**Background**
Foundries and machine shops need a robot arm that lifts castings out of die-casting machines, holds them for deburring, stacks them on pallets and feeds assembly stations. Most buyers are cell builders and medium-sized plants whose own fitters keep the arm running. We want a floor-standing six-axis industrial robot arm for them. The control cabinet is a separate product.

**Goals**
- Payload 50 kg, with its centre of gravity up to 120 mm ahead of the tool flange, or 150 mm beside the flange's axis.
- Reach 2,100 mm from the vertical axis to the wrist centre.
- At least 130 deg/s on the three main axes and 200 deg/s on the wrist axes.
- Stations stand all round the arm: a dead sector of at most 20 deg.
- Repeatability ±0.1 mm.
- The arm holds its load when power fails.
- A plant fitter can change any motor without dismantling the arm.

**Constraints**
- 200 arms a year. Works cost at most 18,000 euros without the cabinet.
- Mass at most 650 kg, for the usual shop forklift.
- The fixed base, with its connectors, stands within 700 x 600 mm and is held by M16 floor anchors.
- Tool flange to ISO 9409-1-100-6-M8.
- The cabinet gives 400 V; its two cables end in heavy-duty plugs, sizes 16B and 10B.
- 5 to 45 °C, metal dust and release-agent spray.
- Axes 1 to 3 end on mechanical stops that halt the loaded arm at full speed.
- The maker has sheet-metal, welding, turning, milling, gear-cutting, grinding and paint shops. It buys from forges, moulders, extruders, heat treaters, and foundries for sand, die and investment casting in iron, steel and light alloys, and takes drives and standard parts from catalogues.

## Design

## What the load asks of each axis

Reach is split as 200 mm from axis 1 to axis 2, 843 mm of upper arm, and 1,057 mm from axis 3 to the wrist centre (1,047 along the forearm, 145 above axis 3). The flange lies 185 mm further on, so the payload hangs up to 305 mm from the wrist centre.

I estimate the links at 105 kg (upper arm), 68 kg (elbow with four motors), 44 kg (forearm and fork) and 12 kg (wrist). With the arm level and stretched:

- Axis 2: 9.81 x (50 x 2.2 + 12 x 2.0 + 44 x 1.54 + 68 x 0.9 + 105 x 0.4) = about 3,000 N m.
- Axis 3: 9.81 x (50 x 1.36 + 12 x 1.16 + 44 x 0.7 + 68 x 0.06) = 1,146 N m.
- Axes 4 and 5: 9.81 x (50 x 0.305 + 12 x 0.1) = 161 N m.
- Axis 6: 9.81 x 50 x 0.15 = 74 N m.

Axis 1 carries no weight, only inertia: about 620 kg m² with the loaded arm stretched.

| Axis | Needs, N m | Rated / peak, N m | Drive | Speed |
|---|---|---|---|---|
| 1 | inertia | 1,960 / 4,900 | 4.4 kW, 120.6 to 1 | 148 deg/s |
| 2 | 3,000 | 3,100 / 5,900 | 5.5 kW, 121 to 1 | 148 |
| 3 | 1,146 | 1,225 / 2,700 | 3 kW, 121 to 1 | 148 |
| 4 | 161 | 200 / 500 | 1 kW, 87.7 to 1 | 222 |
| 5 | 161 | 173 / 346 | 1 kW, 80.9 to 1 | 222 |
| 6 | 74 | 120 / 240 | 1 kW, 72.6 to 1 | 222 |

Axis 1 reaches full speed in 2.58 rad/s x 620 / 4,900 = 0.33 s. Axis 2 needs 148 / 6 x 121 = 2,985 rpm of a motor that gives 3,000.

## Driving the elbow directly

A parallel link would let motor 3 stand low on the turret. But axis 3 turns from 60 deg below square to 85 above, and the arm is straight at 82. Even with the link's lever set to the middle of that range, only cos(82 - 12.5) = 35% of it is left at full reach, where the load is greatest, so the link would pull nearly three times as hard there. Motor 3 and its reducer therefore sit at the elbow, and axis 2 carries them.

## Keeping the wrist motors out of the spray

Motors 5 and 6 could stand at the wrist. At 3.65 kg each they would add 7.3 x 9.81 x 1.04 = 74 N m to axis 3, which has 79 to spare, and would take their cables past axis 4 into the spray. All three wrist motors go on the elbow, behind its gear case. Axis 4 turns the forearm through a hollow reducer. Axis 5 is driven by a 30 mm tube shaft, and axis 6 by a 15 mm shaft inside it. Mitre gears and a spur train in each cheek of the fork lead on to two compact 37 to 1 reducers.

The three wheels in the gear case have 64, 59 and 53 teeth. Each pinion can then be drawn out with its motor past the wheels behind its own: pinion 4 clears the 59-tooth wheel by 0.75 mm, pinion 5 the 53-tooth wheel by 1.5 mm.

The reducer of axis 4 also carries the forearm. Its tilt is 9.81 x (50 x 1.11 + 12 x 0.9 + 44 x 0.45) = 845 N m, and it is ordered for 2,000.

## Turning 350 degrees with cables and a stop

A motor in line with axis 1 would fill the middle. I put it 150 mm to the side, on a 27 to 93 spur pair, and use a hollow reducer. The cables rise through a 62 mm sleeve and twist over 0.7 m: 175 / 0.7 = 250 deg/m, in cable rated for 360. Two trunk cables then loop past axes 2 and 3, and nothing electric crosses axes 4 to 6.

A fixed stop, 24 mm wide with a 20 mm buffer on each side, meets the turret's 40 mm lug (20 + 12 + 20) / 230 rad = 13 deg early each way: a dead sector of 26 deg. So the stop is a dog that the lug throws over against one of two buffers. The range is ±175 deg.

Axes 2 and 3 each stop on a 40 mm steel pin in a polyurethane sleeve.

## Iron where stiffness rules, aluminium where room rules

The upper arm has 11 mm iron walls. Aluminium of the same outline needs 11 x 170 / 70 = 27 mm for the same stiffness, and weighs 72 against 78 kg/m²: hardly a saving. In the fork and wrist body, gear rooms and thread depths set the walls, so there aluminium does save mass.

Welded links would need jigs, stress relief and long machining on every arm. At 200 a year, and with the cost aim, one sand-casting pattern per link is the better buy. Dies would cost more than that volume repays.

| Pieces | Material | Process and what it asks |
|---|---|---|
| Base, connector box, turret, upper arm, elbow housing, forearm | ductile iron | sand-cast, milled; draft, 3 mm stock, open-mouthed cores |
| Fork, wrist body, covers | aluminium A356 | sand-cast, milled; likewise |
| 14 spur gears | 16MnCr5 | hobbed, hardened, ground; run-out for the hob |
| Long and short shafts | hardened shaft steel | cut from bar, turned where stepped, keyseats milled |
| Forearm adapter, cable sleeve, cartridges, idler pins, nose ring, tool flange | C45 | turned, drilled; lands of the dust-lipped seals hardened and ground |
| Adapter plate, stop dog | C45 | cut from plate, milled |
| Dog pivot, stop pins | 42CrMo4 | turned |
| Motor plate | S235 | cut, faced both sides, milled |
| Panel, hatch, cable entry, clamp covers | S235 | laser-cut flat |
| Gear case, port jaws | 6061-T6 | milled; laser-cut and drilled |
| Caps, spacers | 11SMnPb30 | turned |
| Gaskets | NBR, foam | cut from sheet |
| Battery board | FR4 | etched, parts soldered on |

Motors, reducers, mitre gears, bearings, seals, connectors and screws are bought.

## Joints that hold by friction

The arm sits on reducer 2 with 18 M8 on a radius of 105 mm and six M12 on 80. With 24 and 55 kN per screw and friction 0.15 they slip at 0.15 x (18 x 24 x 0.105 + 6 x 55 x 0.08) = 10.8 kN m, against a peak of 5.9. At reducers 2 and 3 a pilot centres each joint face, and one diamond pin only clocks it.

Taken as a static load, axis 2's peak torque, with 279 kg of arm and load 0.2 m and the 204 kg turret about 0.1 m ahead of axis 1, tips the foot with 5,900 + 9.81 x (279 x 0.2 + 204 x 0.1) = 6,650, say 6,700 N m. Towards a corner, two anchors at each end of a 0.63 m diagonal take it: 5.3 kN each, to be checked against the anchor's rating in the floor.

## Building and servicing it

1. Bolt plate and cable sleeve to the base, lower the turret with reducer 1 onto them, and drive the carrier screws from below.
2. Add motors 1 and 2, reducer 2 and the upper arm.
3. Bolt on the elbow, built up on a bench.
4. Slide in the forearm with its shafts, close the gear case and fit the wrist motors.
5. Add fork, wrist, gear trains and covers.
6. Draw in the finished harness, plugs first, then fit the connector box.

Every motor comes out with its pinion or input gear on it. Its brake goes with it, so the load must come off and the axis be propped or slung first. With the arm level and stretched, a prop under the elbow then bears 9.81 x (12 x 2.0 + 44 x 1.54 + 68 x 0.9 + 105 x 0.4) / 0.843 = 2.3 kN, well within a forklift that can lift 650 kg. Each grease room has its own plugs, and each joint a pair of 6 mm gauge holes for mastering.

## Check against the brief

| Target | Verdict |
|---|---|
| 50 kg at 120 mm ahead or 150 beside | Not yet shown: by estimated masses every axis holds it within its rating, but axes 2, 3 and 5 by only 3 to 7%. The links must be weighed, and lightened or given larger reducers if too heavy. The tilt that the reducers other than axis 4's may carry is to be confirmed by their maker |
| Reach 2,100 mm | Met: 200 + 843 + 1,057, less 0.5 mm, as axis 2 ends 2 deg short of level |
| 130 and 200 deg/s | Met: 148 and 222 |
| Dead sector 20 deg | Met: 10 |
| Repeatability ±0.1 mm | To be tested |
| Holds when power fails | A brake on every motor; each one's holding torque must be set against its load, 3,000 / 121 = 25 N m at motor 2; to be tested |
| Motor change | Met by layout, once the load is off, the axis propped or slung, and cables in the way are unplugged or moved aside |
| 650 kg | Met by estimate, 530 to 560 kg; to be weighed |
| Base 700 x 600 mm, M16 anchors | Met: 619 x 522 with sockets; eight 18 mm holes |
| Flange, supply, plugs | Met: six M8 on a 100 mm circle, 63 mm recess; 400 V motors; 16B and 10B sockets |
| 5 to 45 °C, dust, spray | To be tested; the two separate shaft seals that face the air have dust lips; the motors' torque at 45 °C is to be asked of the maker |
| Stops at full speed | Missed |
| 18,000 euros | Not costed: quotes and shop hours must be summed before release; served by sand castings, catalogue reducers and mitre gears, and no encoders on the outputs |

Weak spots, the first three still open:

- **Stops.** The stretched arm brings 0.5 x 620 x 2.58² = 2.1 kJ into axis 1, before the rotor's share. Even over 30 mm that is 69 kN at the dog, which is meant for the motor's peak, 4,900 / 0.23 = 21 kN. The stops of axes 2 and 3 can't take a full-speed crash. Peak torque with gravity puts (5,900 + 3,000) / 0.193 = 46 kN on axis 2's pin; whether its sleeve and lug bear that, and the dog its 21 kN, is still to be worked out. Limits in the controller and the brakes must prevent one; after one, stop parts are replaced and castings checked. That is not enough: before release, all three axes need absorbers, and stop parts, castings and anchors that bear their force with the motor still pushing, tried at full speed and load. The model doesn't have these changes yet: it still shows the stops described above.
- **Lost motion.** Play in the gears of axis 5 is (0.15/44 + 0.2/32 + 2 x 0.15/40) / 37 x 185 = 0.09 mm at the flange when the load reverses. Axis 1's spur pair gives 0.15/116 / 35 x 2,285 = 0.08 mm with the arm stretched. With the reducers' own play, this must be summed against ±0.1 mm, and the spur gears cut, and the mitre gears shimmed, for less play if it is too much.
- **Elbow.** The payload moves the flange by an estimated 0.5 mm through the elbow casting; to be measured, and the casting stiffened if repeatability suffers.
- **Coupled wrist.** Turning axis 4 or 5 drags the later axes, and the controller must compensate.

design.py (build123d, millimetres) builds the pieces and their assembly, and ends with product, the parts list, where each made piece names the folder of its shop programs. Its other words: bodies: what moves as one, the first standing still; joins: how the copies of a body hold; joints: a tree, each at 0 in the pose drawn; stops: copies that meet at the end of a range; couples: gears, screws, belts and cables; followers: pushed along until they touch; cables: drawn only; order: each copy with the way it comes from, and how far; show: about six seconds of the product at work; stands: false if it is held, hung or bolted down; mounted: what a wall, door or bench holds; pushed: stays until it is moved on; carries: the load of its use; yearly: how many are made in a year; spec: the ratings, loads, sizes and flows of such a product; drives: what moves each axis; tools: tool points with their payload; tolerances: datums, sizes and fits that matter, by piece. Part 1 of 6:

FILE: design.py
"""Six-axis handling robot, 50 kg payload, 2,100 mm reach, with a shaft-driven wrist."""

import functools
import math
from typing import NamedTuple

from build123d import *


# ---------------------------------------------------------------- skeleton and pose
SHOULDER_X, SHOULDER_Z = -200, 560  # axis 2
UPPER_ARM = 843  # axis 2 to axis 3
ELBOW_OFFSET = 145  # axis 3 to axis 4
FOREARM = 1047  # along axis 4 to the wrist centre
TOOL_FACE = 185  # wrist centre to the flange's face
ARM_LEAN, FOREARM_DIP = 33, 15  # back from upright; down from level
SQUARE = ARM_LEAN + FOREARM_DIP  # axis 3 stands so far below square to the upper arm
LEAN_FORWARD, LEAN_BACK = 88, 80  # axis 2, from upright
FOLD, STRETCH = 60, 85  # axis 3, down and up from square; the arm is straight at 82
OVERRUN = 1.5  # a buffer is met so far beyond a range

# ---------------------------------------------------------------- shop sizes
STOCK = 3  # on the machined faces of castings
DRAFT = 1.5
LEAD = 0.5  # lead-in chamfer
FIT, CASE_FIT, PLATE_FIT = 0.04, 0.06, 0.3  # play of a pilot, off the shaft
PRESS, THIN_PRESS, CUP_PRESS = 0.015, 0.012, 0.018  # interference of outer rings, of a thin inner ring (k5), of a drawn cup (N6)
PIN_PRESS, STOP_PRESS = 0.04, 0.055  # of the dog's pivot (s6), of the stop pins (u6)
BUSH_PRESS = 0.035  # of a sintered bush (s7)
ALLOY_PRESS = 0.055  # of the outer ring in the aluminium wrist body (R7), which still grips at 80 C
SLIDE, FLOAT = 0.02, 1  # a reducer locates its joint, so one ring of its support bearing slides, and is free by so much along the axis
SMALL_BEARING, TAIL_BEARING, RACE_PLAY = (15, 32, 9), (12, 28, 8), 0.06  # 6002, 6001
SMALL_SEAT, SMALL_WIDTH, TUBE_SEAT, DOWEL_DEPTH = SMALL_BEARING[1] - PRESS, SMALL_BEARING[2], 55 - PRESS, 10.5
DIAMOND_PIN, DIAMOND_HEAD, DIAMOND_LAND, DIAMOND_FLANK = (8, 10), (7.92, 10), 1.6, 30  # shank and head of the pin that clocks a piece on its pilot; width of its lands, angle of its flats
DIAMOND_PRESS = 0.02  # its shank is p6, so that it cannot turn in its seat
DOWEL_POSITION, DOWEL_PLAY = 0.03, 0.04  # where two round dowels locate a piece: the zone of each seat, and the slip fit of those in the piece that comes off
SLEEVE_SEAL, WIDE_SEAL = (70, 85, 8), (70, 90, 7)  # both face the air, have a dust lip, and run on hardened, ground lands
RAMP = (1.5, 4)  # the 20 degree cone that leads a lip onto its land: radial, axial
ZERO_D, ZERO_DEPTH = 6, 8  # each joint is mastered by a gauge in two reamed holes, one in either link
BACKLASH, MITRE_BACKLASH, SHIM = 0.15, 0.2, 0.5  # of a pair; the mitre pairs are set by shims of 0.1 to 1
CORD, THICK_CORD, SQUEEZED = 2, 3, 0.8  # O-rings and gaskets are squeezed to this share of their thickness
RING_ROOM, CORNER_GROOVE = SQUEEZED * CORD, 2.7  # depth of an O-ring's recess in a face; side of its groove round a pilot
GASKET_T, CASE_GASKET_T = 1, 2
GASKET_ROOM, CASE_GASKET_ROOM = SQUEEZED * GASKET_T, SQUEEZED * CASE_GASKET_T
FOAM_T, FOAM_ROOM = 3, 2  # closed-cell gaskets lie in rebates, so that their covers land on metal
RUBBER_PRESS, LIP = 0.2, 0.5  # a shaft seal is so much larger than its bore, and a rubber lip so much smaller than what it grips
POINT, JIG_POINT = 140, 118  # drill points, on the machines and in a jig
# ISO 4762 screws: pitch, clearance hole, counterbore, head, socket
METRIC = {3: (0.5, 3.4, 6.5, 5.5, 2.5), 4: (0.7, 4.5, 8, 7, 3), 5: (0.8, 5.5, 9.5, 8.5, 4), 6: (1, 6.6, 11, 10, 5),
          8: (1.25, 9, 14, 13, 6), 10: (1.5, 11, 17.5, 16, 8), 12: (1.75, 13.5, 19, 18, 10)}

# ---------------------------------------------------------------- base
FOOT_FRONT, FOOT_REAR, FOOT_HALF, FOOT_CORNER, FOOT_TOP = -255, 300, 261, 85, 35
PAD_TOP, PAD_FRONT, PAD_REAR, PAD_Y = 40, -160, 212, 165
RELIEF_HALF, RELIEF_DEPTH = 90, 8
ANCHOR_D = 18  # M16 anchors
ANCHORS = [(-231, 188), (-184, 235), (238, 235), (274, 188)]  # and their mirror images
PEDESTAL_TOP, PLATE_SEAT = 158, 144
PEDESTAL = [(0, 20), (222, 20), (222, 34), (207, 36, 9), (184, 140, 60), (183.4, PEDESTAL_TOP + STOCK), (0, PEDESTAL_TOP + STOCK)]
PEDESTAL_ROOM = [(0, -10), (192, -10), (188, 36), (168, 122, 14), (122, 124, 6), (120, 147), (163, 147), (163.5, 170), (0, 170)]
DUCT_END, DUCT_HALF, DUCT_TOP, DUCT_EDGE, DUCT_BLEND = 232, 105, 152, 6, 8
DUCT_WAY, DUCT_WAY_Z = (146, 72, 10), 96  # cable way
EARTH_Z, EARTH_FACE, EARTH_BOSS = 146, 186, 20
ZERO_1_ANGLE, ZERO_1_BOSS = 125, 22
PLATE_D, PLATE_TOP, PLATE_BOLTS = 332, 164, 151
SLEEVE_D, SLEEVE_BORE, SLEEVE_FLANGE, SLEEVE_BOLTS, SLEEVE_TOP = 70, 62, 100, 43, 335
PLATE_RING, DRAIN_Y, DRAIN_Z = 160, 75, 151.5  # the O-ring under reducer 1, and its grease outlet on the far side

# ---------------------------------------------------------------- connector box and swing stop
BOX_END, BOX_HALF, BOX_LOW, BOX_TOP, BOX_WALL, BOX_ROOF = 333, 160, 42, 165, 12, 18
APRON_X, APRON_LOW = 304, 28  # behind the foot the box reaches lower
PANEL_T, PANEL_SEAM, PARTITION, REBATE = 4, -25, 14, 7.5  # the near part of the panel is a hatch; a wall behind the seam parts the cells from the 400 V room
LEAD_WAY, BOX_DOWEL, BOX_DOWEL_OUT, BOX_DOWEL_Z = 8, (12, 24), 8, 113  # the battery lead passes behind that wall; two dowels take the stop's blow
ENTRY_SIZE, ENTRY_T = (158, 82, 12), 5  # the harness's steel gland plate, which the box presses onto the base
# where each cable passes that plate, and its diameter
ENTRIES = {"power": ((-2, 96), 20), "signal": ((55, 96), 13), "power 1": ((30, 113), 14), "encoder 1": ((56, 120), 7), "power 2": ((30, 79), 14), "encoder 2": ((56, 72), 7)}
# EN 62444 glands: the cable, thread, flats and height
ENTRY_GLANDS = {"Power gland": (20, 32, 36, 31), "Signal gland": (13, 20, 24, 24), "Lead gland": (14, 20, 24, 24), "Encoder gland": (7, 12, 16, 20)}
GLAND_PITCH, GLAND_THREAD = 1.5, 6.5
SOCKET_Y, SOCKET_LENGTHS = (38, 101), (103, 83)  # bulkhead housings 16B and 10B, and the long pitch of their screws
SOCKET_PITCH, SOCKET_CUT, SOCKET_FLANGE = 32, (35, -18), (43, 10)  # the short pitch; width, and length over the long pitch
SOCKET_INSERT, BOARD_PLUG, CELLS = 16, (42, 0), ((10, 12), (10, -12))
HOLDER_PEGS = ((-2.75, -6), (-49.23, 6))  # AA cell holder, from its plus pin
BOARD_Y, BOARD_SIZE, BOARD_PITCH, BOARD_T, STANDOFF, POST_SEAL = -90, (110, 72), (100, 62), 1.6, 12, (3, 7.5, 1)
DOG_X, DOG_REACH, DOG_HALF, DOG_SWING, DOG_POSE, DOG_TOP = 297, 80, 24, 28, 22, 80
DOG_NOSE, DOG_NOSE_HALF = 14, 12  # the turret's lug meets a bevel, and so throws the dog over from either buffer
DOG_TONGUE, DOG_TONGUE_HALF, DOG_TAIL, DOG_NECK = 49.5, 20, 21, 30
DOG_LAND, DOG_RELIEF = 60, 1.5  # the turret's lug strikes the dog low, on this land
# The pivot is pressed into a blind seat in a boss under the box's roof; the greased dog turns on it and rests on its shoulder
DOG_PIN, DOG_JOURNAL, DOG_STUB, DOG_PLAY, DOG_LIFT, DOG_NIPPLE = 30, 40, 17, 0.1, 0.5, (-11, 20)
PIVOT_DEPTH, PIVOT_BOSS = 34, (56, 42)
PIVOT_SCREW, PIVOT_HEAD = (12, 20), (21, 6.6, 8)  # ISO 7380: diameter, height, socket
BLOCK_SIDE, BLOCK_H, BUFFER_D, BUFFER_L, BUFFER_AT, BUFFER_Z = 54, 37, 30, 20, 54, 22
BLOCK_FACE, DOG_BED = 19, 100  # from a block's middle to the face that carries its buffer; the milled strip between the blocks
# the dog's grease nipple, DIN 71412 A
GREASE_NIPPLE_D = 6  # thread, major diameter
GREASE_NIPPLE_DEEP = 5.5  # length of the thread
GREASE_NIPPLE_AF = 7  # hexagon, across flats
GREASE_NIPPLE_BODY = 3  # height of the hexagon
GREASE_NIPPLE_ANGLE = 0  # the head's lean from the thread's axis
GREASE_NIPPLE_Z = 3  # height at which the head's axis leaves the thread's
GREASE_NIPPLE_OUT = 0  # along the head's axis to its foot
GREASE_NIPPLE_HEAD = 6.5  # diameter of the head's bead, which the coupler grips

# ---------------------------------------------------------------- axis 1
R1_FOOT, R1_BODY, R1_FLANGE, R1_CARRIER = 160, 270, 320, 236
R1_FLANGE_LOW, R1_SEAT, R1_TOP = 238, 262, 272
R1_CASE_BOLTS, R1_CARRIER_BOLTS, R1_INPUT, R1_RATIO = 146, 92, 124, 35
R1_CASE_ANGLES = (140, 230, 275, 320, 5, 35, 95, 185)  # the first five are tapped right through the turret
MODULE_1, PINION_1, WHEEL_1 = 2.5, 27, 93
WHEEL_1_LOW, WHEEL_1_TOP, WHEEL_1_BOLTS, WHEEL_1_PILOT, HUB_BEARING = 280, 300, 55, 96, 306

# ---------------------------------------------------------------- turret
RIM_R, RIM_LOW, RIM_TOP, DISC_R, DISC_TOP = 200, 238, 252, 180, 330
RIM_FLAT = -198.5  # where the gate is ground off
RIM_CAM = [(-118, -156), (-78, -194, 6), (82, -194, 6), (126, -148), (0, -140)]
LUG_TIP, LUG_HALF, LUG_LOW, LUG_TOP = -244, 20, 211, 247
HEEL = [(-168, -44, 3), (-168, 44, 3), (-192, 44, 3), (-192, -44, 3)]
DRUM_R, DRUM_NEAR, DRUM_FAR, DRUM_BOSS_R = 162, -82, 42, 122
WEB_T = 22
POST_BLEND = [(-230, 430), (-230, 403), (-180, 396, 35)]  # the front of web and post runs out into the drum's underside
WEB = [(-180, 326), (158, 326), (157, 421, 60), (20, 556), (-180, 480), *POST_BLEND]
WEB_WINDOWS = [[(-48, 331), (44, 331), (44, 418, 24), (-48, 418, 24)], [(-128, 372, 6), (-94, 333, 3), (-94, 398, 6), (-128, 398, 6)]]
POST = [(-180, 326), (-132, 326), (-132, 430), *POST_BLEND]
GUSSET, GUSSET_WIDTH = [(-136, 326), (-60, 326), (-84, 360, 40), (-84, 460), (-136, 430)], 22  # behind the post it ties the drum's far side to the disc
SEAL_WAY = 88  # the seal of axis 1 goes in from above, past the seat of motor 1
FILL_1 = (100, -10)  # grease inlet of axis 1
LEDGE = [(-187, -84, 6), (-138, -128, 6), (-110, -60), (-110, 22), (-187, 22, 6)]
# Axes 2 and 3 each stop on a steel pin in a polyurethane sleeve, which two lugs of the other link meet
STOP_D, STOP_DEPTH, STOP_HEAD, STOP_SLEEVE, STOP_GAP = 40, 45, (44, 2), (64, 26), 3  # the lugs pass so far over the face that a pin stands on
STOP_2_R, STOP_2_Y, STOP_3_R, STOP_3_Y = 198, -125, 148, -136
EAR, EAR_FAR = [(-80, 500), (30, 500), (30, 662, 30), (-80, 662)], -42  # it carries the buttress for the pin of axis 2
STOP_BOSS = (90, 116, 30, (-15, 604))
ZERO_2_R, ZERO_2_LEAN = 185, 45  # axis 2 is mastered leaning so far forward
WEB_PAD, WEB_PAD_SIZE, WEB_PAD_PITCH, WEB_BOSS = (94, 377), (22, 54), 28, (29, 443)
EYE_NEAR, EYE_FAR, EYE_HOLE_Z, EYE_HOLE = -42, -22, 755, 14
EYE = [(-238, 712), (-162, 712), (-181, 801, 4), (-219, 801, 4)]
INDEX_R, INDEX_ANGLES, INDEX_BLOCK = 190, (168, 181, 194), (14, 16, 26)  # a hole lies on either side of each block
MOTOR_1_ANGLE, MOTOR_1_TURN, MOTOR_1_Z = 67.5, 34, 360
MOTOR_2_Y = 60
CLAMP_SIZE, CLAMP_PITCH, TRUNKS = (70, 40, 30), 36, (ENTRIES["power"][1], ENTRIES["signal"][1])  # the elbow's power and signal cables
CLAMP_AT, LEADS = (-40, -4, 620), (ENTRIES["power 1"][1], ENTRIES["encoder 1"][1])  # three twin clamps stand here, high over axis 1
CLAMP_COVER_T, CLAMP_SLEEVE, CLAMP_SCREW_PITCH = 5, (6.4, 10), 22  # two screws draw a steel cover onto steel sleeves, so that no polyamide bears their load


class Drive(NamedTuple):
    """A two-stage cycloidal reducer, from its output face inward."""
    flange: float
    body: float
    carrier: float
    bolts: float  # radius of the case's screws
    count: int
    screw: int
    face: float  # of the case's flange
    seat: float
    back: float
    stem: float  # of the input gear
    sleeve: float
    dowel: float  # its angle on the screws' circle


class Servo(NamedTuple):
    """A housed servo motor with brake and encoder."""
    frame: float
    length: float
    pilot: float
    bolts: float  # radius
    screw: int
    shaft: float
    reach: float
    key: tuple  # width, height, length
    plug: float
    collar: float  # the shoulder of its shaft


HUB_FACE = -150  # both joint faces of the upper arm
REDUCER_2 = Drive(306, 252, 228, 143, 16, 10, 59, 89, 115, 30, 50, 168.75)
REDUCER_3 = Drive(222, 176, 158, 100, 12, 8, 44, 66, 80, 22, 35, 75)
RV_RATIO = 121
MOTOR_PILOT, MOTOR_COLLAR = 3, 4  # their lengths; an O-ring lies under the pilot
MOTOR_1 = Servo(176, 407, 114.3, 100, 12, 35, 72, (10, 8, 50), 30, 45)
MOTOR_2 = Servo(176, 280, 114.3, 100, 12, 35, 72, (10, 8, 50), 30, 45)
MOTOR_3 = Servo(130, 215, 110, 72.5, 8, 22, 55, (6, 6, 40), 30, 30)
MOTOR_W = Servo(80, 176, 70, 45, 5, 19, 35, (6, 6, 25), 0, 25)

# ---------------------------------------------------------------- upper arm: x along it from axis 2, z toward the front
SHOULDER_R, ELBOW_R = 138, 102
# x, outer face, inner face, half width, outer chamfer, inner corner
ARM_ROWS = [(-138, -191, -156, 0, 3, 5), (-87, -203, -156, 0, 3, 6), (-38, -225, -156, 0, 3, 8), (21, -255, -156, 0, 3, 10),
            (60, -275, -157, 125, 4, 11), (132, -306, -163, 106, 9, 14), (210, -320, -170, 93, 19, 15), (310, -323, -173, 81, 25, 15),
            (400, -322, -175, 74, 26, 15), (492, -317, -175, 71, 26, 15), (584, -308, -173, 72, 26, 15), (677, -294, -167, 78, 24, 15),
            (745, -270, -160, 88, 18, 13), (800, -241, -157, 98, 9, 10), (843, -222, -156, 102, 5, 8), (900, -203, -156, 0, 4, 6),
            (945, -196, -156, 0, 4, 5)]
ARM_ROOM = [(96, -276, -193, 62, 20, 14), (150, -294, -190, 74, 16, 14), (210, -309, -182, 80, 14, 10), (310, -312, -185, 70, 19, 8),
            (400, -311, -186, 63, 20, 8), (492, -306, -186, 60, 20, 8), (584, -297, -185, 61, 20, 8), (670, -280, -193, 58, 18, 12),
            (742, -246, -194, 36, 14, 14)]
SHOULDER_DISH_R, SHOULDER_FLOOR, SHOULDER_PADS = 131, -188, -196
ELBOW_DISH_R, ELBOW_DISH_TIP, ELBOW_DISH_TIP_R, ELBOW_FLOOR, ELBOW_PADS = 92, 766, 54, -185, -191
CLUSTERS = (60, 180, 300)
SHOULDER_OUTER, SHOULDER_OUTER_STEP, SHOULDER_INNER, SHOULDER_INNER_STEP = 105, 13, 80, 20
ELBOW_OUTER, ELBOW_OUTER_STEP, ELBOW_INNER = 66, 17, 47
SHOULDER_PAD = [(119, -41, 9), (128, -20, 80), (126, 0, 80), (128, 20, 80), (119, 41, 9), (86, 41, 12), (74, 22, 25), (62, 0, 25), (74, -22, 25), (86, -41, 12)]  # radius, angle, corner
ELBOW_PAD = [(80, -29, 5), (84, 0, 70), (80, 29, 5), (56, 33, 6), (38, 22, 6), (33, 0, 20), (38, -22, 6), (56, -33, 6)]
SHOULDER_PORT, ELBOW_PORT = 80, 60  # grease ports, from their axes
PORT_RING, PORT_WAY = 26, 22  # an O-ring round each opening in a carrier's face
SHOULDER_DOWELS, ELBOW_DOWELS = [(100, 120)], [(68, 120)]  # radius, angle
ARM_PADS, ARM_PAD_SIZE, ARM_PAD_FLARE = ((208, -332), (604, -315)), (32, 74), 20
ARM_LUG, ARM_LUG_Y, ARM_LUG_HOLE = [(-125, -40), (-204, -20, 14), (-204, 20, 14), (-125, 40)], (-186, -164), -181
ARM_STOP_HALF, ARM_STOP_R = 34, 206
ARM_STOP, ARM_STOP_Y = [(-130, -35), (-ARM_STOP_R, -ARM_STOP_HALF, 3), (-ARM_STOP_R, ARM_STOP_HALF, 3), (-130, 35)], (-170, -156)
ARM_STOP_HOLE = (-180, -162)
# On the inner face: the lugs that stop axis 2 forward and back (ends, face, width at root and tip), and the pad for the pin of axis 3
TAIL_STOP_X, TAIL_STOP_Z, TAIL_STOP_WIDTH, BACK_STOP_X, BACK_STOP_WIDTH = (-205, -134), -14, (47, 34), (150, 216), (44, 17)
TAIL_HEEL = [(-118, -33), (-160, -33, 8), (-160, 33, 8), (-118, 33)]  # it ties the forward lug to the hub
ELBOW_STOP_PAD = (76, 100, 28, (696, 12))
ZERO_3_R, ZERO_3_ANGLE = 138, 9  # axis 3 is mastered square; the gauge stands so far behind the arm's middle, beside the stop
ARM_CATCH, ARM_CATCH_Y, ARM_CATCH_HOLE = [(688, 60), (702, 106, 3), (738, 94, 3), (745, 60)], (-185, -165), (714, 93)
CABLE_PORTS, CABLE_PORT_D, CABLE_PORT_Y = (310, 580), 52, -172  # each on a low pad
# Two like jaws on each pad squeeze a split grommet round the trunks
JAW_SIZE, JAW_BORE, JAW_SPAN, JAW_FEET, GROMMET_D = (80, 40, 16), 54, 66, (40, 32), 57

# ---------------------------------------------------------------- elbow: x along axis 4 toward the motors, origin above axis 3
HOUSING_HALF, HOUSING_WALL, HOUSING_FRONT, HOUSING_REAR, HOUSING_LOW = 104, 8, -193, -82, -95
WINDOW_WALL = 12  # the near wall, with the cheek that ties it to the drum
HOUSING_TOP, HOUSING_EDGE, ROOM_TOP, ROOM_LOW = 117, 16, 101, -83
# Under the floor: the wedge that joins it to the drum, and two ribs (front and rear face, foot), all blended
WEDGE, WEDGE_FAR = [(-95, -60), (-60, -110), (-60, -205), (-100, -205), (-152, -140, 20), (-186, -84), (-150, -60)], -40
FLOOR_RIBS, RIB_END, RIB_BLEND = ((-94, HOUSING_REAR, -176), (-146, -134, -134)), 100, 5
WEDGE_COVE = 30  # ahead of the ribs, the wedge's far face runs out into the floor with this radius
HAUNCH_R, HAUNCH_H, HAUNCH_CORNER = (70, 80, 110), 13, (-49, -10)  # in the room, beside the gear case, a sloping haunch (toe, foot, rim) ties the collar to the wedge
COLLAR_R, COLLAR_FACE, COLLAR_BACK, COLLAR_BORE = 97, -203, -183, 110
CHEEK = [(-95, 100), (-83, 100), (-70, 32, 150), (-8, -28), (-30, -150), (-100, -205), (-152, -140, 20), (-186, -84), (-95, -60)]
ELBOW_DRUM_R, ELBOW_DRUM_NEAR, ELBOW_DRUM_FAR, MOTOR_3_Y, MOTOR_3_PAD = 121, -106, -60, 4, 134
WINDOW, WINDOW_SIZE, WINDOW_DEPTH, SLOT, SLOT_SIZE = (-140, 7), (64, 118), 3.5, (-143, 13), (21, 92)
WINDOW_HOLES = [(-166, 2), (-166, -42), (-114, 2), (-114, 48)]
ROOF_PLINTH, TOP_PADS = (-133, 120, 82, 156), ((-158, 123, 28, 96), (-120, 124, 28, 124))  # x, top, length, width
TOP_PAD_PITCH = 64
ELBOW_LUGS = [([(-108, -44, 4), (-89, -24, 4), (-52, -40, 3), (-88, -72, 3)], (-81, -47), -140),
              ([(-160, -124, 8), (-116, -130, 3), (-116, -168, 3), (-164, -164, 8)], (-138, -149), STOP_3_Y + STOP_GAP)]  # outline, hole, face
STRETCH_LUG_R, STRETCH_LUG_SPAN, STRETCH_LUG_LEAN = (114, 136, 144), 24, 40  # a third lug, low on the drum's rear rim, ends the stretch; its face leans outward
ZERO_EAR_Y, ELBOW_CLAMP_Y = (-100, -76), -22  # the ear for the gauge of axis 3; the trunks' clamp behind motor 3
JUNCTION, JUNCTION_SIZE, JUNCTION_PITCH, JUNCTION_LID = (-122, -6), (80, 160, 80), (40, 124), 8  # on the far wall
JUNCTION_REAR = JUNCTION_SIZE[0] / 2
# where each gland stands on its rear face, and the cable's diameter
GLANDS = {"power 3": ((-15, 59), 11), "encoder 3": ((12, 59), 6), "power 4": ((-67, 36), 7), "encoder 4": ((-67, 59), 6),
          "power 5": ((-67, 13), 7), "encoder 5": ((-41, 59), 6), "power 6": ((-41, 13), 7), "encoder 6": ((-41, 36), 6)}
GLAND_FLATS, GLAND_L = {6: 19, 7: 19, 11: 24}, 20  # EN 62444 M16 and M20, by the cable
TRUNK_PLUGS = {"Trunk power plug": ((JUNCTION_REAR, 10, 24), 36), "Trunk signal plug": ((JUNCTION_REAR, 54, 24), 23)}  # where its two sockets stand, and their threads
FILL_3 = 78  # grease inlet of axis 3, below its motor
ELBOW_POST, ELBOW_POST_FACE = (-113, -82), -144
# the wrist's gear case and its motors
MODULE_W, PINION_W, WRIST_RATIO = 1.5, 27, 37
WHEEL_W = {4: 64, 5: 59, 6: 53}  # stepped, so that each pinion passes clear of the wheels behind its own
MOTOR_ANGLES = {4: 132, 5: 50.5, 6: -32}  # from +y toward +z
MOTOR_W_X, MOTOR_PLATE_T = -110, 16
TAIL_CAP_R = 20.5  # two caps on the plate's front reach over the outer ring of the inner shaft's bearing
WHEEL_X = {4: -174, 5: -158, 6: -143.5}  # front faces
WHEEL_W_FACE, WHEEL_HUB = 10, {5: 9, 6: 7}
CASE_OUTLINE = [(-81, 83, 30), (76, 83, 30), (86, -77, 28), (-40, -77, 12), (-54, -20, 20), (-81, 4, 20)]
PLATE_OUTLINE = [(-87, 92, 6), (81, 92, 6), (91, 10, 6), (91, -77, 6), (-40, -77, 12), (-54, -20, 20), (-87, 6, 6)]  # 5 clear of all raw faces
CASE_BOLTS, CASE_BOLT_ANGLES, WHEEL_ROOM, PINION_ROOM = 66, (9, 90, 173, 270), 102, 50
CASE_PINS, CASE_SPACER = [(-13, 70), (-18, -64)], 12
# The case's gasket is a narrow band round the gears' room, with an ear at each screw
CASE_GASKET_OUTLINE = [(61, -74, 30), (93, -22, 30), (61, -2, 2), (76, 4, 8), (73, 21, 8), (58, 22, 2),
                       (84, 54, 30), (37, 93, 30), (11, 62, 2), (9, 75, 8), (-15, 77, 6), (-22, 74, 3),
                       (-58, 88, 30), (-84, 48, 30), (-62, 23, 3), (-75, 15, 8), (-75, -1, 8), (-56, -2, 3),
                       (-55, -33, 50), (-25, -51, 3), (-25, -70, 6), (9, -77, 8), (10, -55, 3), (24, -51, 6)]
R4_D, R4_LENGTH, R4_BOLTS, R4_CARRIER, R4_FACE, R4_CARRIER_BOLTS, WHEEL_4_BOLTS, WHEEL_4_PILOT = 170, 42, 78, 126, -253, 47, 29, 46
ZERO_4_X, ZERO_4_Z, ZERO_5_Y, ZERO_6_X = -192, 14, (59, 36), -110
R4_PILOT = 6
ADAPTER_D, ADAPTER_FACE, ADAPTER_PILOT, ADAPTER_BOLTS, ADAPTER_PORT_Z = 140, -291, 72, 62, 8
ADAPTER_RING, ADAPTER_WAY, ADAPTER_SEAL, ADAPTER_BEARING = 70, 31, 9, 19  # O-ring, grease way, and where seal and bearing stand

# ---------------------------------------------------------------- forearm and wrist: x along axis 4, origin at the wrist centre
ROOT_FACE = FOREARM + ADAPTER_FACE
ROOT_FLANGE = 8
SEAM, NECK_END, NECK_SIZE, NECK_BOLTS, NOSE_D, NOSE_END = 236, 282, (112, 106), (43, 38), 70, 213
TUBE = [(43, NECK_END - 2), (43, 297, 3), (38.5, 301, 3), (40, 322, 100), (47, 385, 200), (47, 660, 300), (48.5, 694, 2), (50.5, 697, 2), (51, 735, 8), (55, 744)]  # radius, x
TUBE_ROOM = [(22, 200), (22, 270, 20), (30, 300, 20), (31, 325, 60), (39, 390, 100), (39, 690, 60), (30, 740, 30), (30, 775)]
TUBE_PADS, TUBE_PAD_SIZE, TUBE_PAD_TOP, TUBE_PAD_PITCH = (416, 630), (22, 58), 49, 36
CROSS_X, OVAL_R, FORK_HALF, SLOT_HALF, SLOT_ROOT = 158, 73, 95, 50, 112
NECK_BLEND, FORK_PIP, FORK_PIP_AT = 5, (12, 3), (110, -47)
POCKET_R, POCKET_FLOOR, CROSS_BORE, COVER_ROOM_R = 58.5, 68, 70, 55
COVER_FLANGE, COVER_TOP, COVER_ROOM, COVER_BOLTS, COVER_BOLT_X = 8, 18.5, 14.5, 65, 57
HUB_R, HUB_HALF, NOSE_R, NOSE_FACE, FLARE = 68, 48, 67, -138, (-95, -115)
RING_D, RING_FACE, FLANGE_D, FLANGE_T = 114.8, -161, 125, 23
ISO_BOLTS, ISO_RECESS, ISO_RECESS_DEPTH = 50, 63, 6  # ISO 9409-1-100-6-M8
# the compact reducers of axes 5 and 6, from the output face inward
RC_OUTPUT, RC_BODY, RC_FLANGE, RC_FACE, RC_BACK, RC_INPUT = 80, 88, 115, 24, 40, (6, 40.5)
RC_BOLTS, RC_SCREWS, RC_THROUGH, RC_TAPPED, R5_Y, R6_X = 51, 16, 27, 23.5, 44, -159
RC_CAMS = (14, 32)  # the input's eccentrics, between its own bearings, drawn as one collar
WRIST_RING, FLANGE_PLUG = 66, (14, 1.5)
# wrist trains, from the point where the shafts' axes cross
MODULE_S, SIDE_GEAR, IDLER, SIDE_LOW, SIDE_TOP = 2, 40, 39, 91, 103
MITRE_S, MITRE_L = 20, 32
MITRE_FRONT, MITRE_BACK, INNER_MITRE_BACK, LARGE_FRONT, TUBE_MITRE_BACK, SIDE_HUB = 14, 32, 33, 23.5, 69, 84.5
SHAFT_D, INNER_D, TUBE_D, TUBE_BORE, NEEDLE_D, SHORT = 15, 12, 30, 18, 21, 0.5  # the inner shaft is turned down at both ends, to give its gears a shoulder
CAP_T, CAP_SINK = 4, {4: 8.96, 5: 11.2, 8: 17.92}  # an end cap draws each shaft's stack together; heads to ISO 10642
CARTRIDGE_END, CARTRIDGE_FLANGE, CARTRIDGE_TOP, CARTRIDGE_BOLTS, CARTRIDGE_BEARINGS = 38, 98, 77, 43, (42, 75)
QUILL_PILOT, QUILL_FACE, QUILL_TOP, QUILL_FLANGE, QUILL_BOLTS = 46, 57, 62, 69, 29  # the quill's mitre gear passes through the seat of its cartridge
IDLER_FOOT, IDLER_TOP, IDLER_BOLTS, WRIST_BEARING, WRIST_BEARING_AT = 41, 73, 15, (65, 85, 10), 26
KEY_S, KEY_I, KEY_T = (5, 5, 16), (4, 4, 16), (8, 7, 18)  # DIN 6885 A; no flank bears over 80 MPa at peak torque
CIRCLIPS, CLIP_GROOVE = {30: (28.6, 1.5, 5, 3.5)}, 1.6  # DIN 471: groove, thickness, lug, back
BORE_CLIP, BORE_CLIP_GROOVE, IDLER_HUB = (33.7, 1.2, 5.4, 3.2), 1.3, (42, 4)  # DIN 472, likewise; it lies in a hub of each idler and keeps the gear on its bearing
FOREARM_CLIP, FOREARM_CLIP_GROOVE = (58, 2, 6.8, 5), 2.15  # DIN 472; it keeps the tube shaft's front bearing on its shoulder
STEADY_BUSH, STEADY_AT, STEADY_RELIEF, RUNNING_PLAY = (19, 15), 85, 0.4, 0.03  # ISO 2795; behind the needle bearing it keeps the inner shaft from tilting
SHAFT_KEYWAY = {4: 2.5, 5: 3, 6: 3.5, 8: 4, 10: 5}  # depth in the shaft, by the key's width
HUB_KEYWAY = {4: 1.8, 5: 2.3, 6: 2.8, 8: 3.3, 10: 3.3}


# ================================================================ features
WAYS = {"+X": (1, 0, 0), "-X": (-1, 0, 0), "+Y": (0, 1, 0), "-Y": (0, -1, 0), "+Z": (0, 0, 1), "-Z": (0, 0, -1)}


def frame(at, way):
    """The plane at a point whose normal is way; its first axis is x, or y on a face across x."""
    return Plane(origin=at, x_dir=(0, 1, 0) if way[1] == "X" else (1, 0, 0), z_dir=WAYS[way])


def place(at, way="+Z", spin=0):
    return frame(at, way).location * Rot(0, 0, spin)


def point(axis, level, u, v):
    """A point at a level on an axis; u, v are the other two coordinates in the order x, y, z."""
    return {"X": (level, u, v), "Y": (u, level, v), "Z": (u, v, level)}[axis[-1]]


def polar(radius, angle, centre=(0, 0)):
    return centre[0] + radius * math.cos(math.radians(angle)), centre[1] + radius * math.sin(math.radians(angle))


def circle_of(axis, level, radius, angles, first=0, centre=(0, 0)):
    """Points on a bolt circle: at the angles given, or so many evenly spaced."""
    angles = [first + 360 * k / angles for k in range(angles)] if isinstance(angles, int) else angles
    return [point(axis, level, *polar(radius, a, centre)) for a in angles]


def corners_of(axis, level, du, dv, centre=(0, 0)):
    return [point(axis, level, centre[0] + i * du, centre[1] + j * dv) for i, j in ((1, 1), (-1, 1), (-1, -1), (1, -1))]


def corners(points):
    """For each corner (u, v, radius) of a closed outline: where its arc begins, its middle, where it ends."""
    found = []
    for before, here, after in zip(points[-1:] + points[:-1], points, points[1:] + points[:1]):
        p, radius = Vector(*here[:2]), here[2] if len(here) > 2 else 0
        a, b = (Vector(*before[:2]) - p).normalized(), (Vector(*after[:2]) - p).normalized()
        half = math.radians(a.get_angle(b)) / 2
        if not radius or half > 1.565:
            found.append((p, None, p))
        else:
            leg = radius / math.tan(half)
            found.append((p + a * leg, p + (a + b).normalized() * (radius / math.sin(half) - radius), p + b * leg))
    return found


def outline(points):
    """A closed line on the XY plane through (u, v) or (u, v, corner radius)."""
    arcs, edges = corners(list(points)), []
    for (start, middle, end), following in zip(arcs, arcs[1:] + arcs[:1]):
        if middle is not None:
            edges.append(Edge.make_three_point_arc(start, middle, end))
        if (following[0] - end).length > 1e-6:
            edges.append(Edge.make_line(end, following[0]))
    return Wire(edges)


def oblong(w, h, r=None, centre=(0, 0)):
    """Corners of a rectangle with round corners; without r, of a slot or a circle."""
    r = min(w, h) / 2 if r is None else r
    return [(centre[0] + i * w / 2, centre[1] + j * h / 2, r) for i, j in ((1, 1), (-1, 1), (-1, -1), (1, -1))]


def sketch(axis, level, points):
    plane = {"X": Plane.YZ.offset(level), "Y": Plane.XZ.offset(-level), "Z": Plane.XY.offset(level)}[axis[-1]]
    return plane * Face(outline(points))


def inset(points, by):
    """The outline with every side moved inward."""
    points = list(points)
    trio = list(zip(points[-1:] + points[:-1], points, points[1:] + points[:1]))
    sense = math.copysign(1, sum(a[0] * b[1] - a[1] * b[0] for a, b, _ in trio))
    moved = []
    for before, here, after in trio:
        a, b = (Vector(*here[:2]) - Vector(*before[:2])).normalized(), (Vector(*after[:2]) - Vector(*here[:2])).normalized()
        shift = Vector(-a.Y - b.Y, a.X + b.X) * (sense * by / (1 + a.dot(b)))
        radius = max(here[2] - by * math.copysign(1, sense * a.cross(b).Z), 0.5) if len(here) > 2 and here[2] else 0
        moved.append((here[0] + shift.X, here[1] + shift.Y, radius))
    return moved


def slab(axis, start, end, points, draft=0.0, mode=Mode.ADD):
    """An outline drawn from one level to another; with draft it narrows on the way."""
    if draft:
        return loft([sketch(axis, start, points), sketch(axis, end, inset(points, abs(end - start) * math.tan(math.radians(draft))))], ruled=True, mode=mode)
    return extrude(sketch(axis, start, points), amount=abs(end - start), dir=Vector(WAYS["+" + axis[-1]]) * math.copysign(1, end - start), mode=mode)


def turned(profile, axis="Z", centre=(0, 0), mode=Mode.ADD):
    """A profile (radius, level, corner radius) revolved about an axis."""
    at = frame(point(axis, 0, *centre), "+" + axis[-1])
    return revolve(at * (Plane.XZ * Face(outline(profile))), axis=Axis(at.origin, at.z_dir), mode=mode)


def boss(axis, start, end, d, centre=(0, 0), draft=0.0, edge=0, mode=Mode.ADD):
    return turned([(0, start), (d / 2, start), (d / 2 - abs(end - start) * math.tan(math.radians(draft)), end, edge), (0, end)], axis, centre, mode)


def inner_edges(part, low, high):
    """The hollow corners of a part whose middles lie in a box."""
    found = []
    for edge in part.edges():
        at = edge.position_at(0.5)
        if all(a - 0.01 <= v <= b + 0.01 for a, v, b in zip(low, at, high)):
            normals = [side.normal_at(at) for side in part.faces() if any(edge.is_same(e) for e in side.edges())]
            if normals[0].get_angle(normals[-1]) > 10 and part.is_inside(at + (normals[0] - normals[-1]) * 0.2):
                found.append(edge)
    return found


def lozenge(low, high, half, r=0, draft=1.0):
    """A section from low to high whose two faces fall away from the parting, out to half on either side."""
    fall = half * math.tan(math.radians(draft))
    return [(high, 0), (high - fall, half, r), (low + fall, half, r), (low, 0), (low + fall, -half, r), (high - fall, -half, r)]


def drafted(points, low, high, axis="Y", flare=0):
    """An outline drawn along x or y, with draft from the parting z = 0 on both of its faces; with flare it widens from low to high."""
    with BuildPart() as lug:
        slab(axis, low, high, points, -flare)
        box = lug.part.bounding_box()
        across, start, end = ("X", box.min.X, box.max.X) if axis == "Y" else ("Y", box.min.Y, box.max.Y)
        slab(across, start - 1, end + 1, lozenge(low + 0.01, high - 0.01, max(box.max.Z, -box.min.Z) + 1), mode=Mode.INTERSECT)
    return lug.part


class Round(NamedTuple):
    """A turned shape along z: from start, each (diameter, up to z) outside and inside."""
    start: float
    outer: list
    inner: list = []
    lead: float = LEAD
    ramp: float = None  # the z of an outer edge that a seal's lip passes


def contour(part, inside=False):
    """The outside or the bore of a turned shape as (radius, z), with its edges chamfered."""
    steps, way, z, found = part.inner if inside else part.outer, -1 if inside else 1, part.start, []
    for k, (d, end) in enumerate(steps):
        r = d / 2
        drops = [way * (d - steps[j][0]) / 2 if 0 <= j < len(steps) else 9 for j in (k - 1, k + 1)]
        low, high = (part.lead if drop > 1.9 * part.lead and end - z > 2.1 * part.lead else 0 for drop in drops)
        before, after = (RAMP if at == part.ramp and not inside else (lead, lead) for at, lead in ((z, low), (end, high)))
        found += [(r - way * before[0], z), (r, z + before[1])] if low else [(r, z)]
        found += [(r, end - after[1]), (r - way * after[0], end)] if high else [(r, end)]
        z = end
    return found


def lathe(part, mode=Mode.ADD):
    return turned(contour(part) + (contour(part, True) or [(0, part.start), (0, part.outer[-1][1])])[::-1], mode=mode)


class Holes(NamedTuple):
    """Drilled holes whose mouths lie at spots on a face that looks along way."""
    way: str
    spots: list
    d: float
    depth: float
    through: bool = False
    tap: float = 0
    thread: float = 0  # its length
    pitch: float = 0
    sink: tuple = ()  # counterbore: diameter, depth
    ream: bool = False
    tip: float = POINT


class Pocket(NamedTuple):
    """A milled recess, bore or face, w by h, from at downward; band: only so much inside its outline is metal."""
    way: str
    at: tuple
    w: float
    h: float
    r: float
    depth: float
    band: float = 0
    fit: bool = False
    lead: float = 0
    free: bool = False  # a face: the cutter may run out over its outline


class BackFace(NamedTuple):
    """A ring-shaped face that looks away from the spindle, cut by a disc cutter; at lies on it."""
    way: str
    at: tuple
    inner: float
    outer: float
    width: float
    inside: bool = False  # reached through the bore
    lead: float = 0  # a seat that opens away from the spindle has a chamfer there


class Groove(NamedTuple):
    """The groove of an O-ring in a face."""
    way: str
    at: tuple
    inner: float
    outer: float
    depth: float = RING_ROOM


def tapped(way, spots, size, length, through=False, pitch=0):
    pitch = pitch or METRIC[size][0]
    return Holes(way, spots, round(size - pitch, 1), through or length + 3 * pitch, bool(through), size, length, pitch)


def clearance(way, spots, size, depth, sink=0):
    return Holes(way, spots, METRIC[size][1], depth, True, sink=(METRIC[size][2], sink) if sink else ())


def port(way, spots, through, length=12):
    """A grease port, M10 x 1."""
    return tapped(way, spots, 10, min(length, through), through, 1)


def bore(way, at, d, depth, band=0, fit=False, lead=0):
    return Pocket(way, at, d, d, d / 2, depth, band, fit, lead or LEAD * fit)


def ring_seat(way, at, d, band=0):
    """The recess of an O-ring of bore d, open to the grease inside it."""
    return bore(way, at, d + 2 * CORD, RING_ROOM, band)


def motor_seat(way, at, motor, band):
    """The recess for a motor's pilot and the O-ring under it."""
    return bore(way, at, motor.pilot, MOTOR_PILOT + RING_ROOM, band, fit=True)


def dowels(way, spots):
    """Seats of 8 mm dowels and diamond pins."""
    return Holes(way, spots, 8, DOWEL_DEPTH, ream=True)


def zero_holes(way, *spots, through=0):
    """Seats of the mastering gauge."""
    return Holes(way, list(spots), ZERO_D, through or ZERO_DEPTH, bool(through), ream=True, tip=JIG_POINT)


def face(way, at, w, h=None, r=None, band=0, stock=STOCK + 1, free=True):
    """A machined face through at."""
    h = h or w
    return Pocket(way, tuple(Vector(at) + Vector(WAYS[way]) * stock), w, h, min(w, h) / 2 if r is None else r, stock, band, free=free)


def cutter(cut):
    """What one cut takes away, with its mouth at the origin and the tool coming from +z."""
    with BuildPart() as tool:
        if isinstance(cut, Holes):
            r, steps = cut.d / 2, []
            if cut.sink:
                steps += [(cut.sink[0] / 2, 0), (cut.sink[0] / 2, -cut.sink[1])]
            if cut.tap:
                steps += [(cut.tap / 2, steps[-1][1] if steps else 0), (cut.tap / 2, -cut.thread)]
            if cut.thread < cut.depth:
                steps += [(r, steps[-1][1] if steps else 0), (r, -cut.depth)]
            turned([(0, 0), *steps, (0, -cut.depth - (0 if cut.through else r / math.tan(math.radians(cut.tip / 2))))])
        elif isinstance(cut, (BackFace, Groove)):
            depth, lead = (cut.depth, 0) if isinstance(cut, Groove) else (cut.width, cut.lead)
            mouth = [(cut.outer / 2, lead - depth)] * bool(lead) + [(cut.outer / 2 + lead, -depth)]
            turned([(cut.inner / 2, 0), (cut.outer / 2, 0), *mouth, (cut.inner / 2, -depth)])
        elif cut.w == cut.h == 2 * cut.r:
            mouth = [(cut.r + cut.lead, 0), (cut.r, -cut.lead)] if cut.lead else [(cut.r, 0)]
            turned([(0, 0), *mouth, (cut.r, -cut.depth), (0, -cut.depth)])
        else:
            slab("Z", 0, -cut.depth, oblong(cut.w, cut.h, cut.r))
    return tool.part


def machine(cuts):
    """Takes the cuts out of the part that is being built."""
    tools = [(cut, cutter(cut)) for cut in cuts]
    for cut, tool in tools:
        if not isinstance(cut, Holes):
            add(place(cut.at, cut.way) * tool, mode=Mode.SUBTRACT)
    if drills := [place(at, cut.way) * tool for cut, tool in tools if isinstance(cut, Holes) for at in cut.spots]:
        add(drills, mode=Mode.SUBTRACT)


def threads(cuts, on=Location()):
    return [{"male": False, "d": c.tap, "pitch": c.pitch, "from": list((on * Pos(at)).position), "to": list((on * place(at, c.way) * Pos(0, 0, -c.thread)).position)}
            for c in cuts if isinstance(c, Holes) and c.tap for at in c.spots]

def heads(cut, on=Location(), lift=0.0):
    """Where the screws sit in these holes."""
    return [on * place(at, cut.way) * Pos(0, 0, lift - (cut.sink[1] if cut.sink else 0)) for at in cut.spots]


def clocked(cut, pilot, on=Location()):
    """Where diamond pins sit in these holes, each with a relieved side toward the pilot's axis."""
    seats = [(at, (at.inverse() * Pos(point(cut.way, 0, *pilot))).position) for at in heads(cut, lift=-DIAMOND_PIN[1])]
    return [on * at * Rot(0, 0, math.degrees(math.atan2(p.Y, p.X))) for at, p in seats]


def keyseat(d, key, z):
    """The seat of a DIN 6885 A key on the +x side of a shaft along z."""
    depth = SHAFT_KEYWAY[key[0]]
    return Pocket("+X", (d / 2, 0, z), key[0], key[2], key[0] / 2, depth, fit=True)


def keyway(d, key, start, end):
    """The keyway in a hub, DIN 6885."""
    slab("Z", start, end, [(0, -key[0] / 2), (d / 2 + HUB_KEYWAY[key[0]], -key[0] / 2), (d / 2 + HUB_KEYWAY[key[0]], key[0] / 2), (0, key[0] / 2)], mode=Mode.SUBTRACT)


def flank(module, teeth, backlash, past=0.0):
    """One side of a tooth gap on +x as (radius, angle), root to tip: a 20 degree involute over a root fillet."""
    pitch, alpha = module * teeth / 2, math.radians(20)
    base, root, tip = pitch * math.cos(alpha), pitch - 1.25 * module, pitch + module + past
    involute = lambda r: math.tan(a := math.acos(min(base / r, 1))) - a
    half = lambda r: (math.pi * module + backlash) / (4 * pitch) - involute(pitch) + involute(r)
    low = root + 0.4 * module
    fillet_points = [(root, half(low) - 0.33 * module / root), (root + 0.11 * module, half(low) - 0.13 * module / root)]
    return fillet_points + [(r, half(r)) for r in (low + (tip - low) * k / 4 for k in range(5))]


def gap(module, teeth, backlash):
    """The outline of a tooth gap on +x, running out past the tips."""
    side = flank(module, teeth, backlash, 0.15 * module)
    left, right = ([Vector(r * math.cos(a), way * r * math.sin(a)) for r, a in side] for way in (1, -1))
    return Face(Wire([Edge.make_spline(left), Edge.make_line(left[-1], right[-1]), Edge.make_spline(right), Edge.make_line(right[0], left[0])]))


class Gear(NamedTuple):
    """A hobbed spur gear: its blank, and the teeth from low to top."""
    blank: Round
    module: float
    teeth: int
    low: float
    top: float
    key: tuple = ()
    cuts: list = []


def hobbed(gear):
    with BuildPart() as wheel:
        lathe(gear.blank)
        one = Pos(0, 0, gear.low) * gap(gear.module, gear.teeth, BACKLASH)
        extrude([Rot(0, 0, 360 * k / gear.teeth) * one for k in range(gear.teeth)], amount=gear.top - gear.low, dir=(0, 0, 1), mode=Mode.SUBTRACT)
        if gear.key:
            keyway(gear.blank.inner[0][0], gear.key, gear.blank.start, gear.blank.outer[-1][1])
        machine(gear.cuts)
    return wheel.part


def mitre(teeth, width, front, hub, d, key, cuts=()):
    """A straight mitre gear with its apex at the origin; hub: the profile behind the teeth."""
    cone, s = MODULE_S * teeth / math.sqrt(2), math.sqrt(0.5)
    at = lambda along, up: ((along + up) * s, (along - up) * s)
    toe = (cone - width) / cone
    with BuildPart() as gear:
        turned([(d / 2, front), (at(cone * toe, -1.5 * MODULE_S * toe)[0] - 1, front), at(cone * toe, -1.5 * MODULE_S * toe), at(cone * toe, MODULE_S * toe),
                at(cone, MODULE_S), at(cone, -1.6 * MODULE_S), *hub, (d / 2, hub[-1][1])])
        back = Plane(origin=(0, 0, cone / s), x_dir=(s, 0, -s), z_dir=(s, 0, s)) * gap(MODULE_S, teeth / s, MITRE_BACKLASH)
        one = Solid.make_loft([back.outer_wire().transform_geometry(Matrix([[f, 0, 0, 0], [0, f, 0, 0], [0, 0, f, 0]])) for f in (toe - 0.06, 1.02)], ruled=True)
        add([Rot(0, 0, 360 * k / teeth) * one for k in range(teeth)], mode=Mode.SUBTRACT)
        keyway(d, key, front - 2, hub[-1][1])
        machine(cuts)
    return gear.part


def meshed(driver, teeth, follower, its_teeth, touch):
    """The follower's place, turned about its z until its teeth lie in the driver's gaps at the point touch; and its turns for one of the driver's."""
    angles, sides = [], []
    for gear in (driver, follower):
        p = (gear.inverse() * Pos(touch)).position
        angles.append(math.degrees(math.atan2(p.Y, p.X)))
        sides.append(Plane(gear).z_dir.cross(Vector(touch) - gear.position))
    sense = math.copysign(1, sides[0].dot(sides[1]))
    return follower * Rot(0, 0, angles[1] - (180 + sense * angles[0] * teeth) / its_teeth), sense * teeth / its_teeth


def smooth(rows, x):
    """The row at x on curves that pass through the given rows and never overshoot them."""
    rates = [[(v - u) / (b[0] - a[0]) for u, v in zip(a, b)] for a, b in zip(rows, rows[1:])]
    slopes = [rates[0], *([2 * p * q / (p + q) if p * q > 0 else 0 for p, q in zip(a, b)] for a, b in zip(rates, rates[1:])), rates[-1]]
    k = max(i for i in range(len(rows) - 1) if rows[i][0] <= max(x, rows[0][0]))
    h = rows[k + 1][0] - rows[k][0]
    t = (x - rows[k][0]) / h
    return [(1 + 2 * t) * (1 - t) ** 2 * a + t * (1 - t) ** 2 * h * p + t * t * (3 - 2 * t) * b + t * t * (t - 1) * h * q
            for a, b, p, q in zip(rows[k], rows[k + 1], slopes[k], slopes[k + 1])]


# ================================================================ base
BOX_SCREWS = corners_of("X", DUCT_END, 89, 34, (0, 100))
BOX_PINS = [(DUCT_END, y, BOX_DOWEL_Z) for _, y, _ in BOX_SCREWS[:2]]
ZERO_1 = polar(INDEX_R, ZERO_1_ANGLE)
PAD_FACES = [face("+Z", (x, way * (PAD_Y + 54), PAD_TOP), 130, 124, 10, stock=STOCK, free=False) for x in (PAD_FRONT - 55, PAD_REAR + 55) for way in (1, -1)]
BASE_CUTS = [
    face("-Z", ((FOOT_FRONT + FOOT_REAR) / 2, 0, 0), FOOT_REAR - FOOT_FRONT + 10, 2 * FOOT_HALF + 10, FOOT_CORNER, band=190),
    face("+Z", (0, 0, PEDESTAL_TOP), 406, band=44),
    BASE_ZERO := zero_holes("+Z", (*ZERO_1, PEDESTAL_TOP)),
    bore("+Z", (0, 0, PEDESTAL_TOP), PLATE_D, PEDESTAL_TOP - PLATE_SEAT, band=50, fit=True),
    Pocket("+Z", (0, PLATE_D / 2 + 10, PEDESTAL_TOP), 16, 40, 8, PEDESTAL_TOP - PLATE_SEAT - 1),  # the key's way to the grease outlet
    *PAD_FACES,
    ANCHOR_HOLES := Holes("+Z", [(x, way * y, PAD_TOP) for x, y in ANCHORS for way in (1, -1)], ANCHOR_D, PAD_TOP, True),
    PLATE_THREADS := tapped("+Z", circle_of("Z", PLATE_SEAT, PLATE_BOLTS, 16, 11.25), 10, 20, 28),
    face("+X", (DUCT_END, 0, 100), 2 * DUCT_HALF + 24, 118, 10, stock=5, free=False),
    tapped("+X", BOX_SCREWS, 12, 27),
    BOX_DOWELS := Holes("+X", BOX_PINS, BOX_DOWEL[0], BOX_DOWEL[1] - BOX_DOWEL_OUT + SHORT, ream=True),
    face("-Y", (0, -EARTH_FACE, EARTH_Z + 3), EARTH_BOSS + 8, EARTH_BOSS + 12, 4, free=False),
    tapped("-Y", [(0, -EARTH_FACE, EARTH_Z)], 8, 12),  # for the plant's earth strap
]


def base_room():
    """The cored room under the pedestal, and the cable way to the connector box."""
    with BuildPart() as room:
        turned(PEDESTAL_ROOM)
        slab("X", 80, DUCT_END + STOCK + 3, oblong(*DUCT_WAY, (0, DUCT_WAY_Z)))
    return room.part


def base_body():
    foot = oblong(FOOT_REAR - FOOT_FRONT, 2 * FOOT_HALF, FOOT_CORNER, ((FOOT_FRONT + FOOT_REAR) / 2, 0))
    with BuildPart() as body:
        slab("Z", -STOCK, PAD_TOP + 2, foot, DRAFT)
        between = [(PAD_FRONT, -300), (PAD_REAR, -300), (PAD_REAR, -PAD_Y, 6), (340, -PAD_Y), (340, PAD_Y), (PAD_REAR, PAD_Y, 6), (PAD_REAR, 300),
                   (PAD_FRONT, 300), (PAD_FRONT, PAD_Y, 6), (-300, PAD_Y), (-300, -PAD_Y), (PAD_FRONT, -PAD_Y, 6)]
        slab("Z", FOOT_TOP, PAD_TOP + 4, between, -10, Mode.SUBTRACT)
        turned(PEDESTAL)
        boss("Z", PEDESTAL_TOP + STOCK, FOOT_TOP, ZERO_1_BOSS, ZERO_1, -DRAFT)
        with BuildPart() as duct:
            slab("Z", FOOT_TOP - 2, DUCT_TOP, [(120, -DUCT_HALF - 3, 10), (DUCT_END + 4.5, -DUCT_HALF - 3, 10), (DUCT_END + 4.5, DUCT_HALF + 3, 10), (120, DUCT_HALF + 3, 10)], 1)
            fillet(duct.edges().group_by(Axis.Z)[-1], DUCT_EDGE)
        fillet(inner_edges(body.part, (0, -DUCT_HALF - 5, PAD_TOP + 5), (DUCT_END, DUCT_HALF + 5, DUCT_TOP - 4)), DUCT_BLEND)
        slab("Z", EARTH_Z - 30, EARTH_Z + EARTH_BOSS / 2, oblong(EARTH_BOSS + 2, 20, 2, (0, 8 - EARTH_FACE)), 1)
    return body.part


BASE_RELIEF = [Pocket("-Z", at, w, h, 10, RELIEF_DEPTH) for at, w, h in (
    ((0, 225, 0), 2 * RELIEF_HALF, 130), ((0, -225, 0), 2 * RELIEF_HALF, 130), ((-222, 0, 0), 130, 2 * RELIEF_HALF), ((245, 0, 0), 170, 2 * RELIEF_HALF))]


def make_base():
    with BuildPart() as base:
        add(base_body())
        add(base_room(), mode=Mode.SUBTRACT)
        machine(BASE_CUTS + BASE_RELIEF)
    return base.part


PLATE_CUTS = [
    bore("+Z", (0, 0, PLATE_TOP), R1_CARRIER, PLATE_TOP - R1_FOOT, fit=True),
    bore("+Z", (0, 0, R1_FOOT), SLEEVE_D, R1_FOOT - PLATE_SEAT, fit=True),
    PLATE_SCREWS := clearance("+Z", circle_of("Z", PLATE_TOP, PLATE_BOLTS, 16, 11.25), 10, PLATE_TOP - PLATE_SEAT, 7),
    CARRIER_1_SCREWS := clearance("-Z", circle_of("Z", PLATE_SEAT, R1_CARRIER_BOLTS, 12, 15), 12, R1_FOOT - PLATE_SEAT),
    SLEEVE_THREADS := tapped("-Z", circle_of("Z", PLATE_SEAT, SLEEVE_BOLTS, 4, 45), 5, 8),
    SLEEVE_GROOVE := bore("-Z", (0, 0, PLATE_SEAT), SLEEVE_D, 4, lead=CORNER_GROOVE),
    PLATE_RING_SEAT := ring_seat("+Z", (0, 0, R1_FOOT), PLATE_RING, band=52),
    DRAIN_WAY := Holes("+Z", [(0, DRAIN_Y, R1_FOOT - RING_ROOM)], 8, R1_FOOT - RING_ROOM - DRAIN_Z),
    DRAIN_PORT := port("+Y", [(0, PLATE_D / 2, DRAIN_Z)], PLATE_D / 2 - DRAIN_Y - 1)._replace(through=False, tip=JIG_POINT),
]


def make_adapter_plate():
    """Both faces are milled from thicker plate."""
    with BuildPart() as plate:
        lathe(Round(PLATE_SEAT, [(PLATE_D - PLATE_FIT, PLATE_TOP)]))
        machine(PLATE_CUTS)
    return plate.part
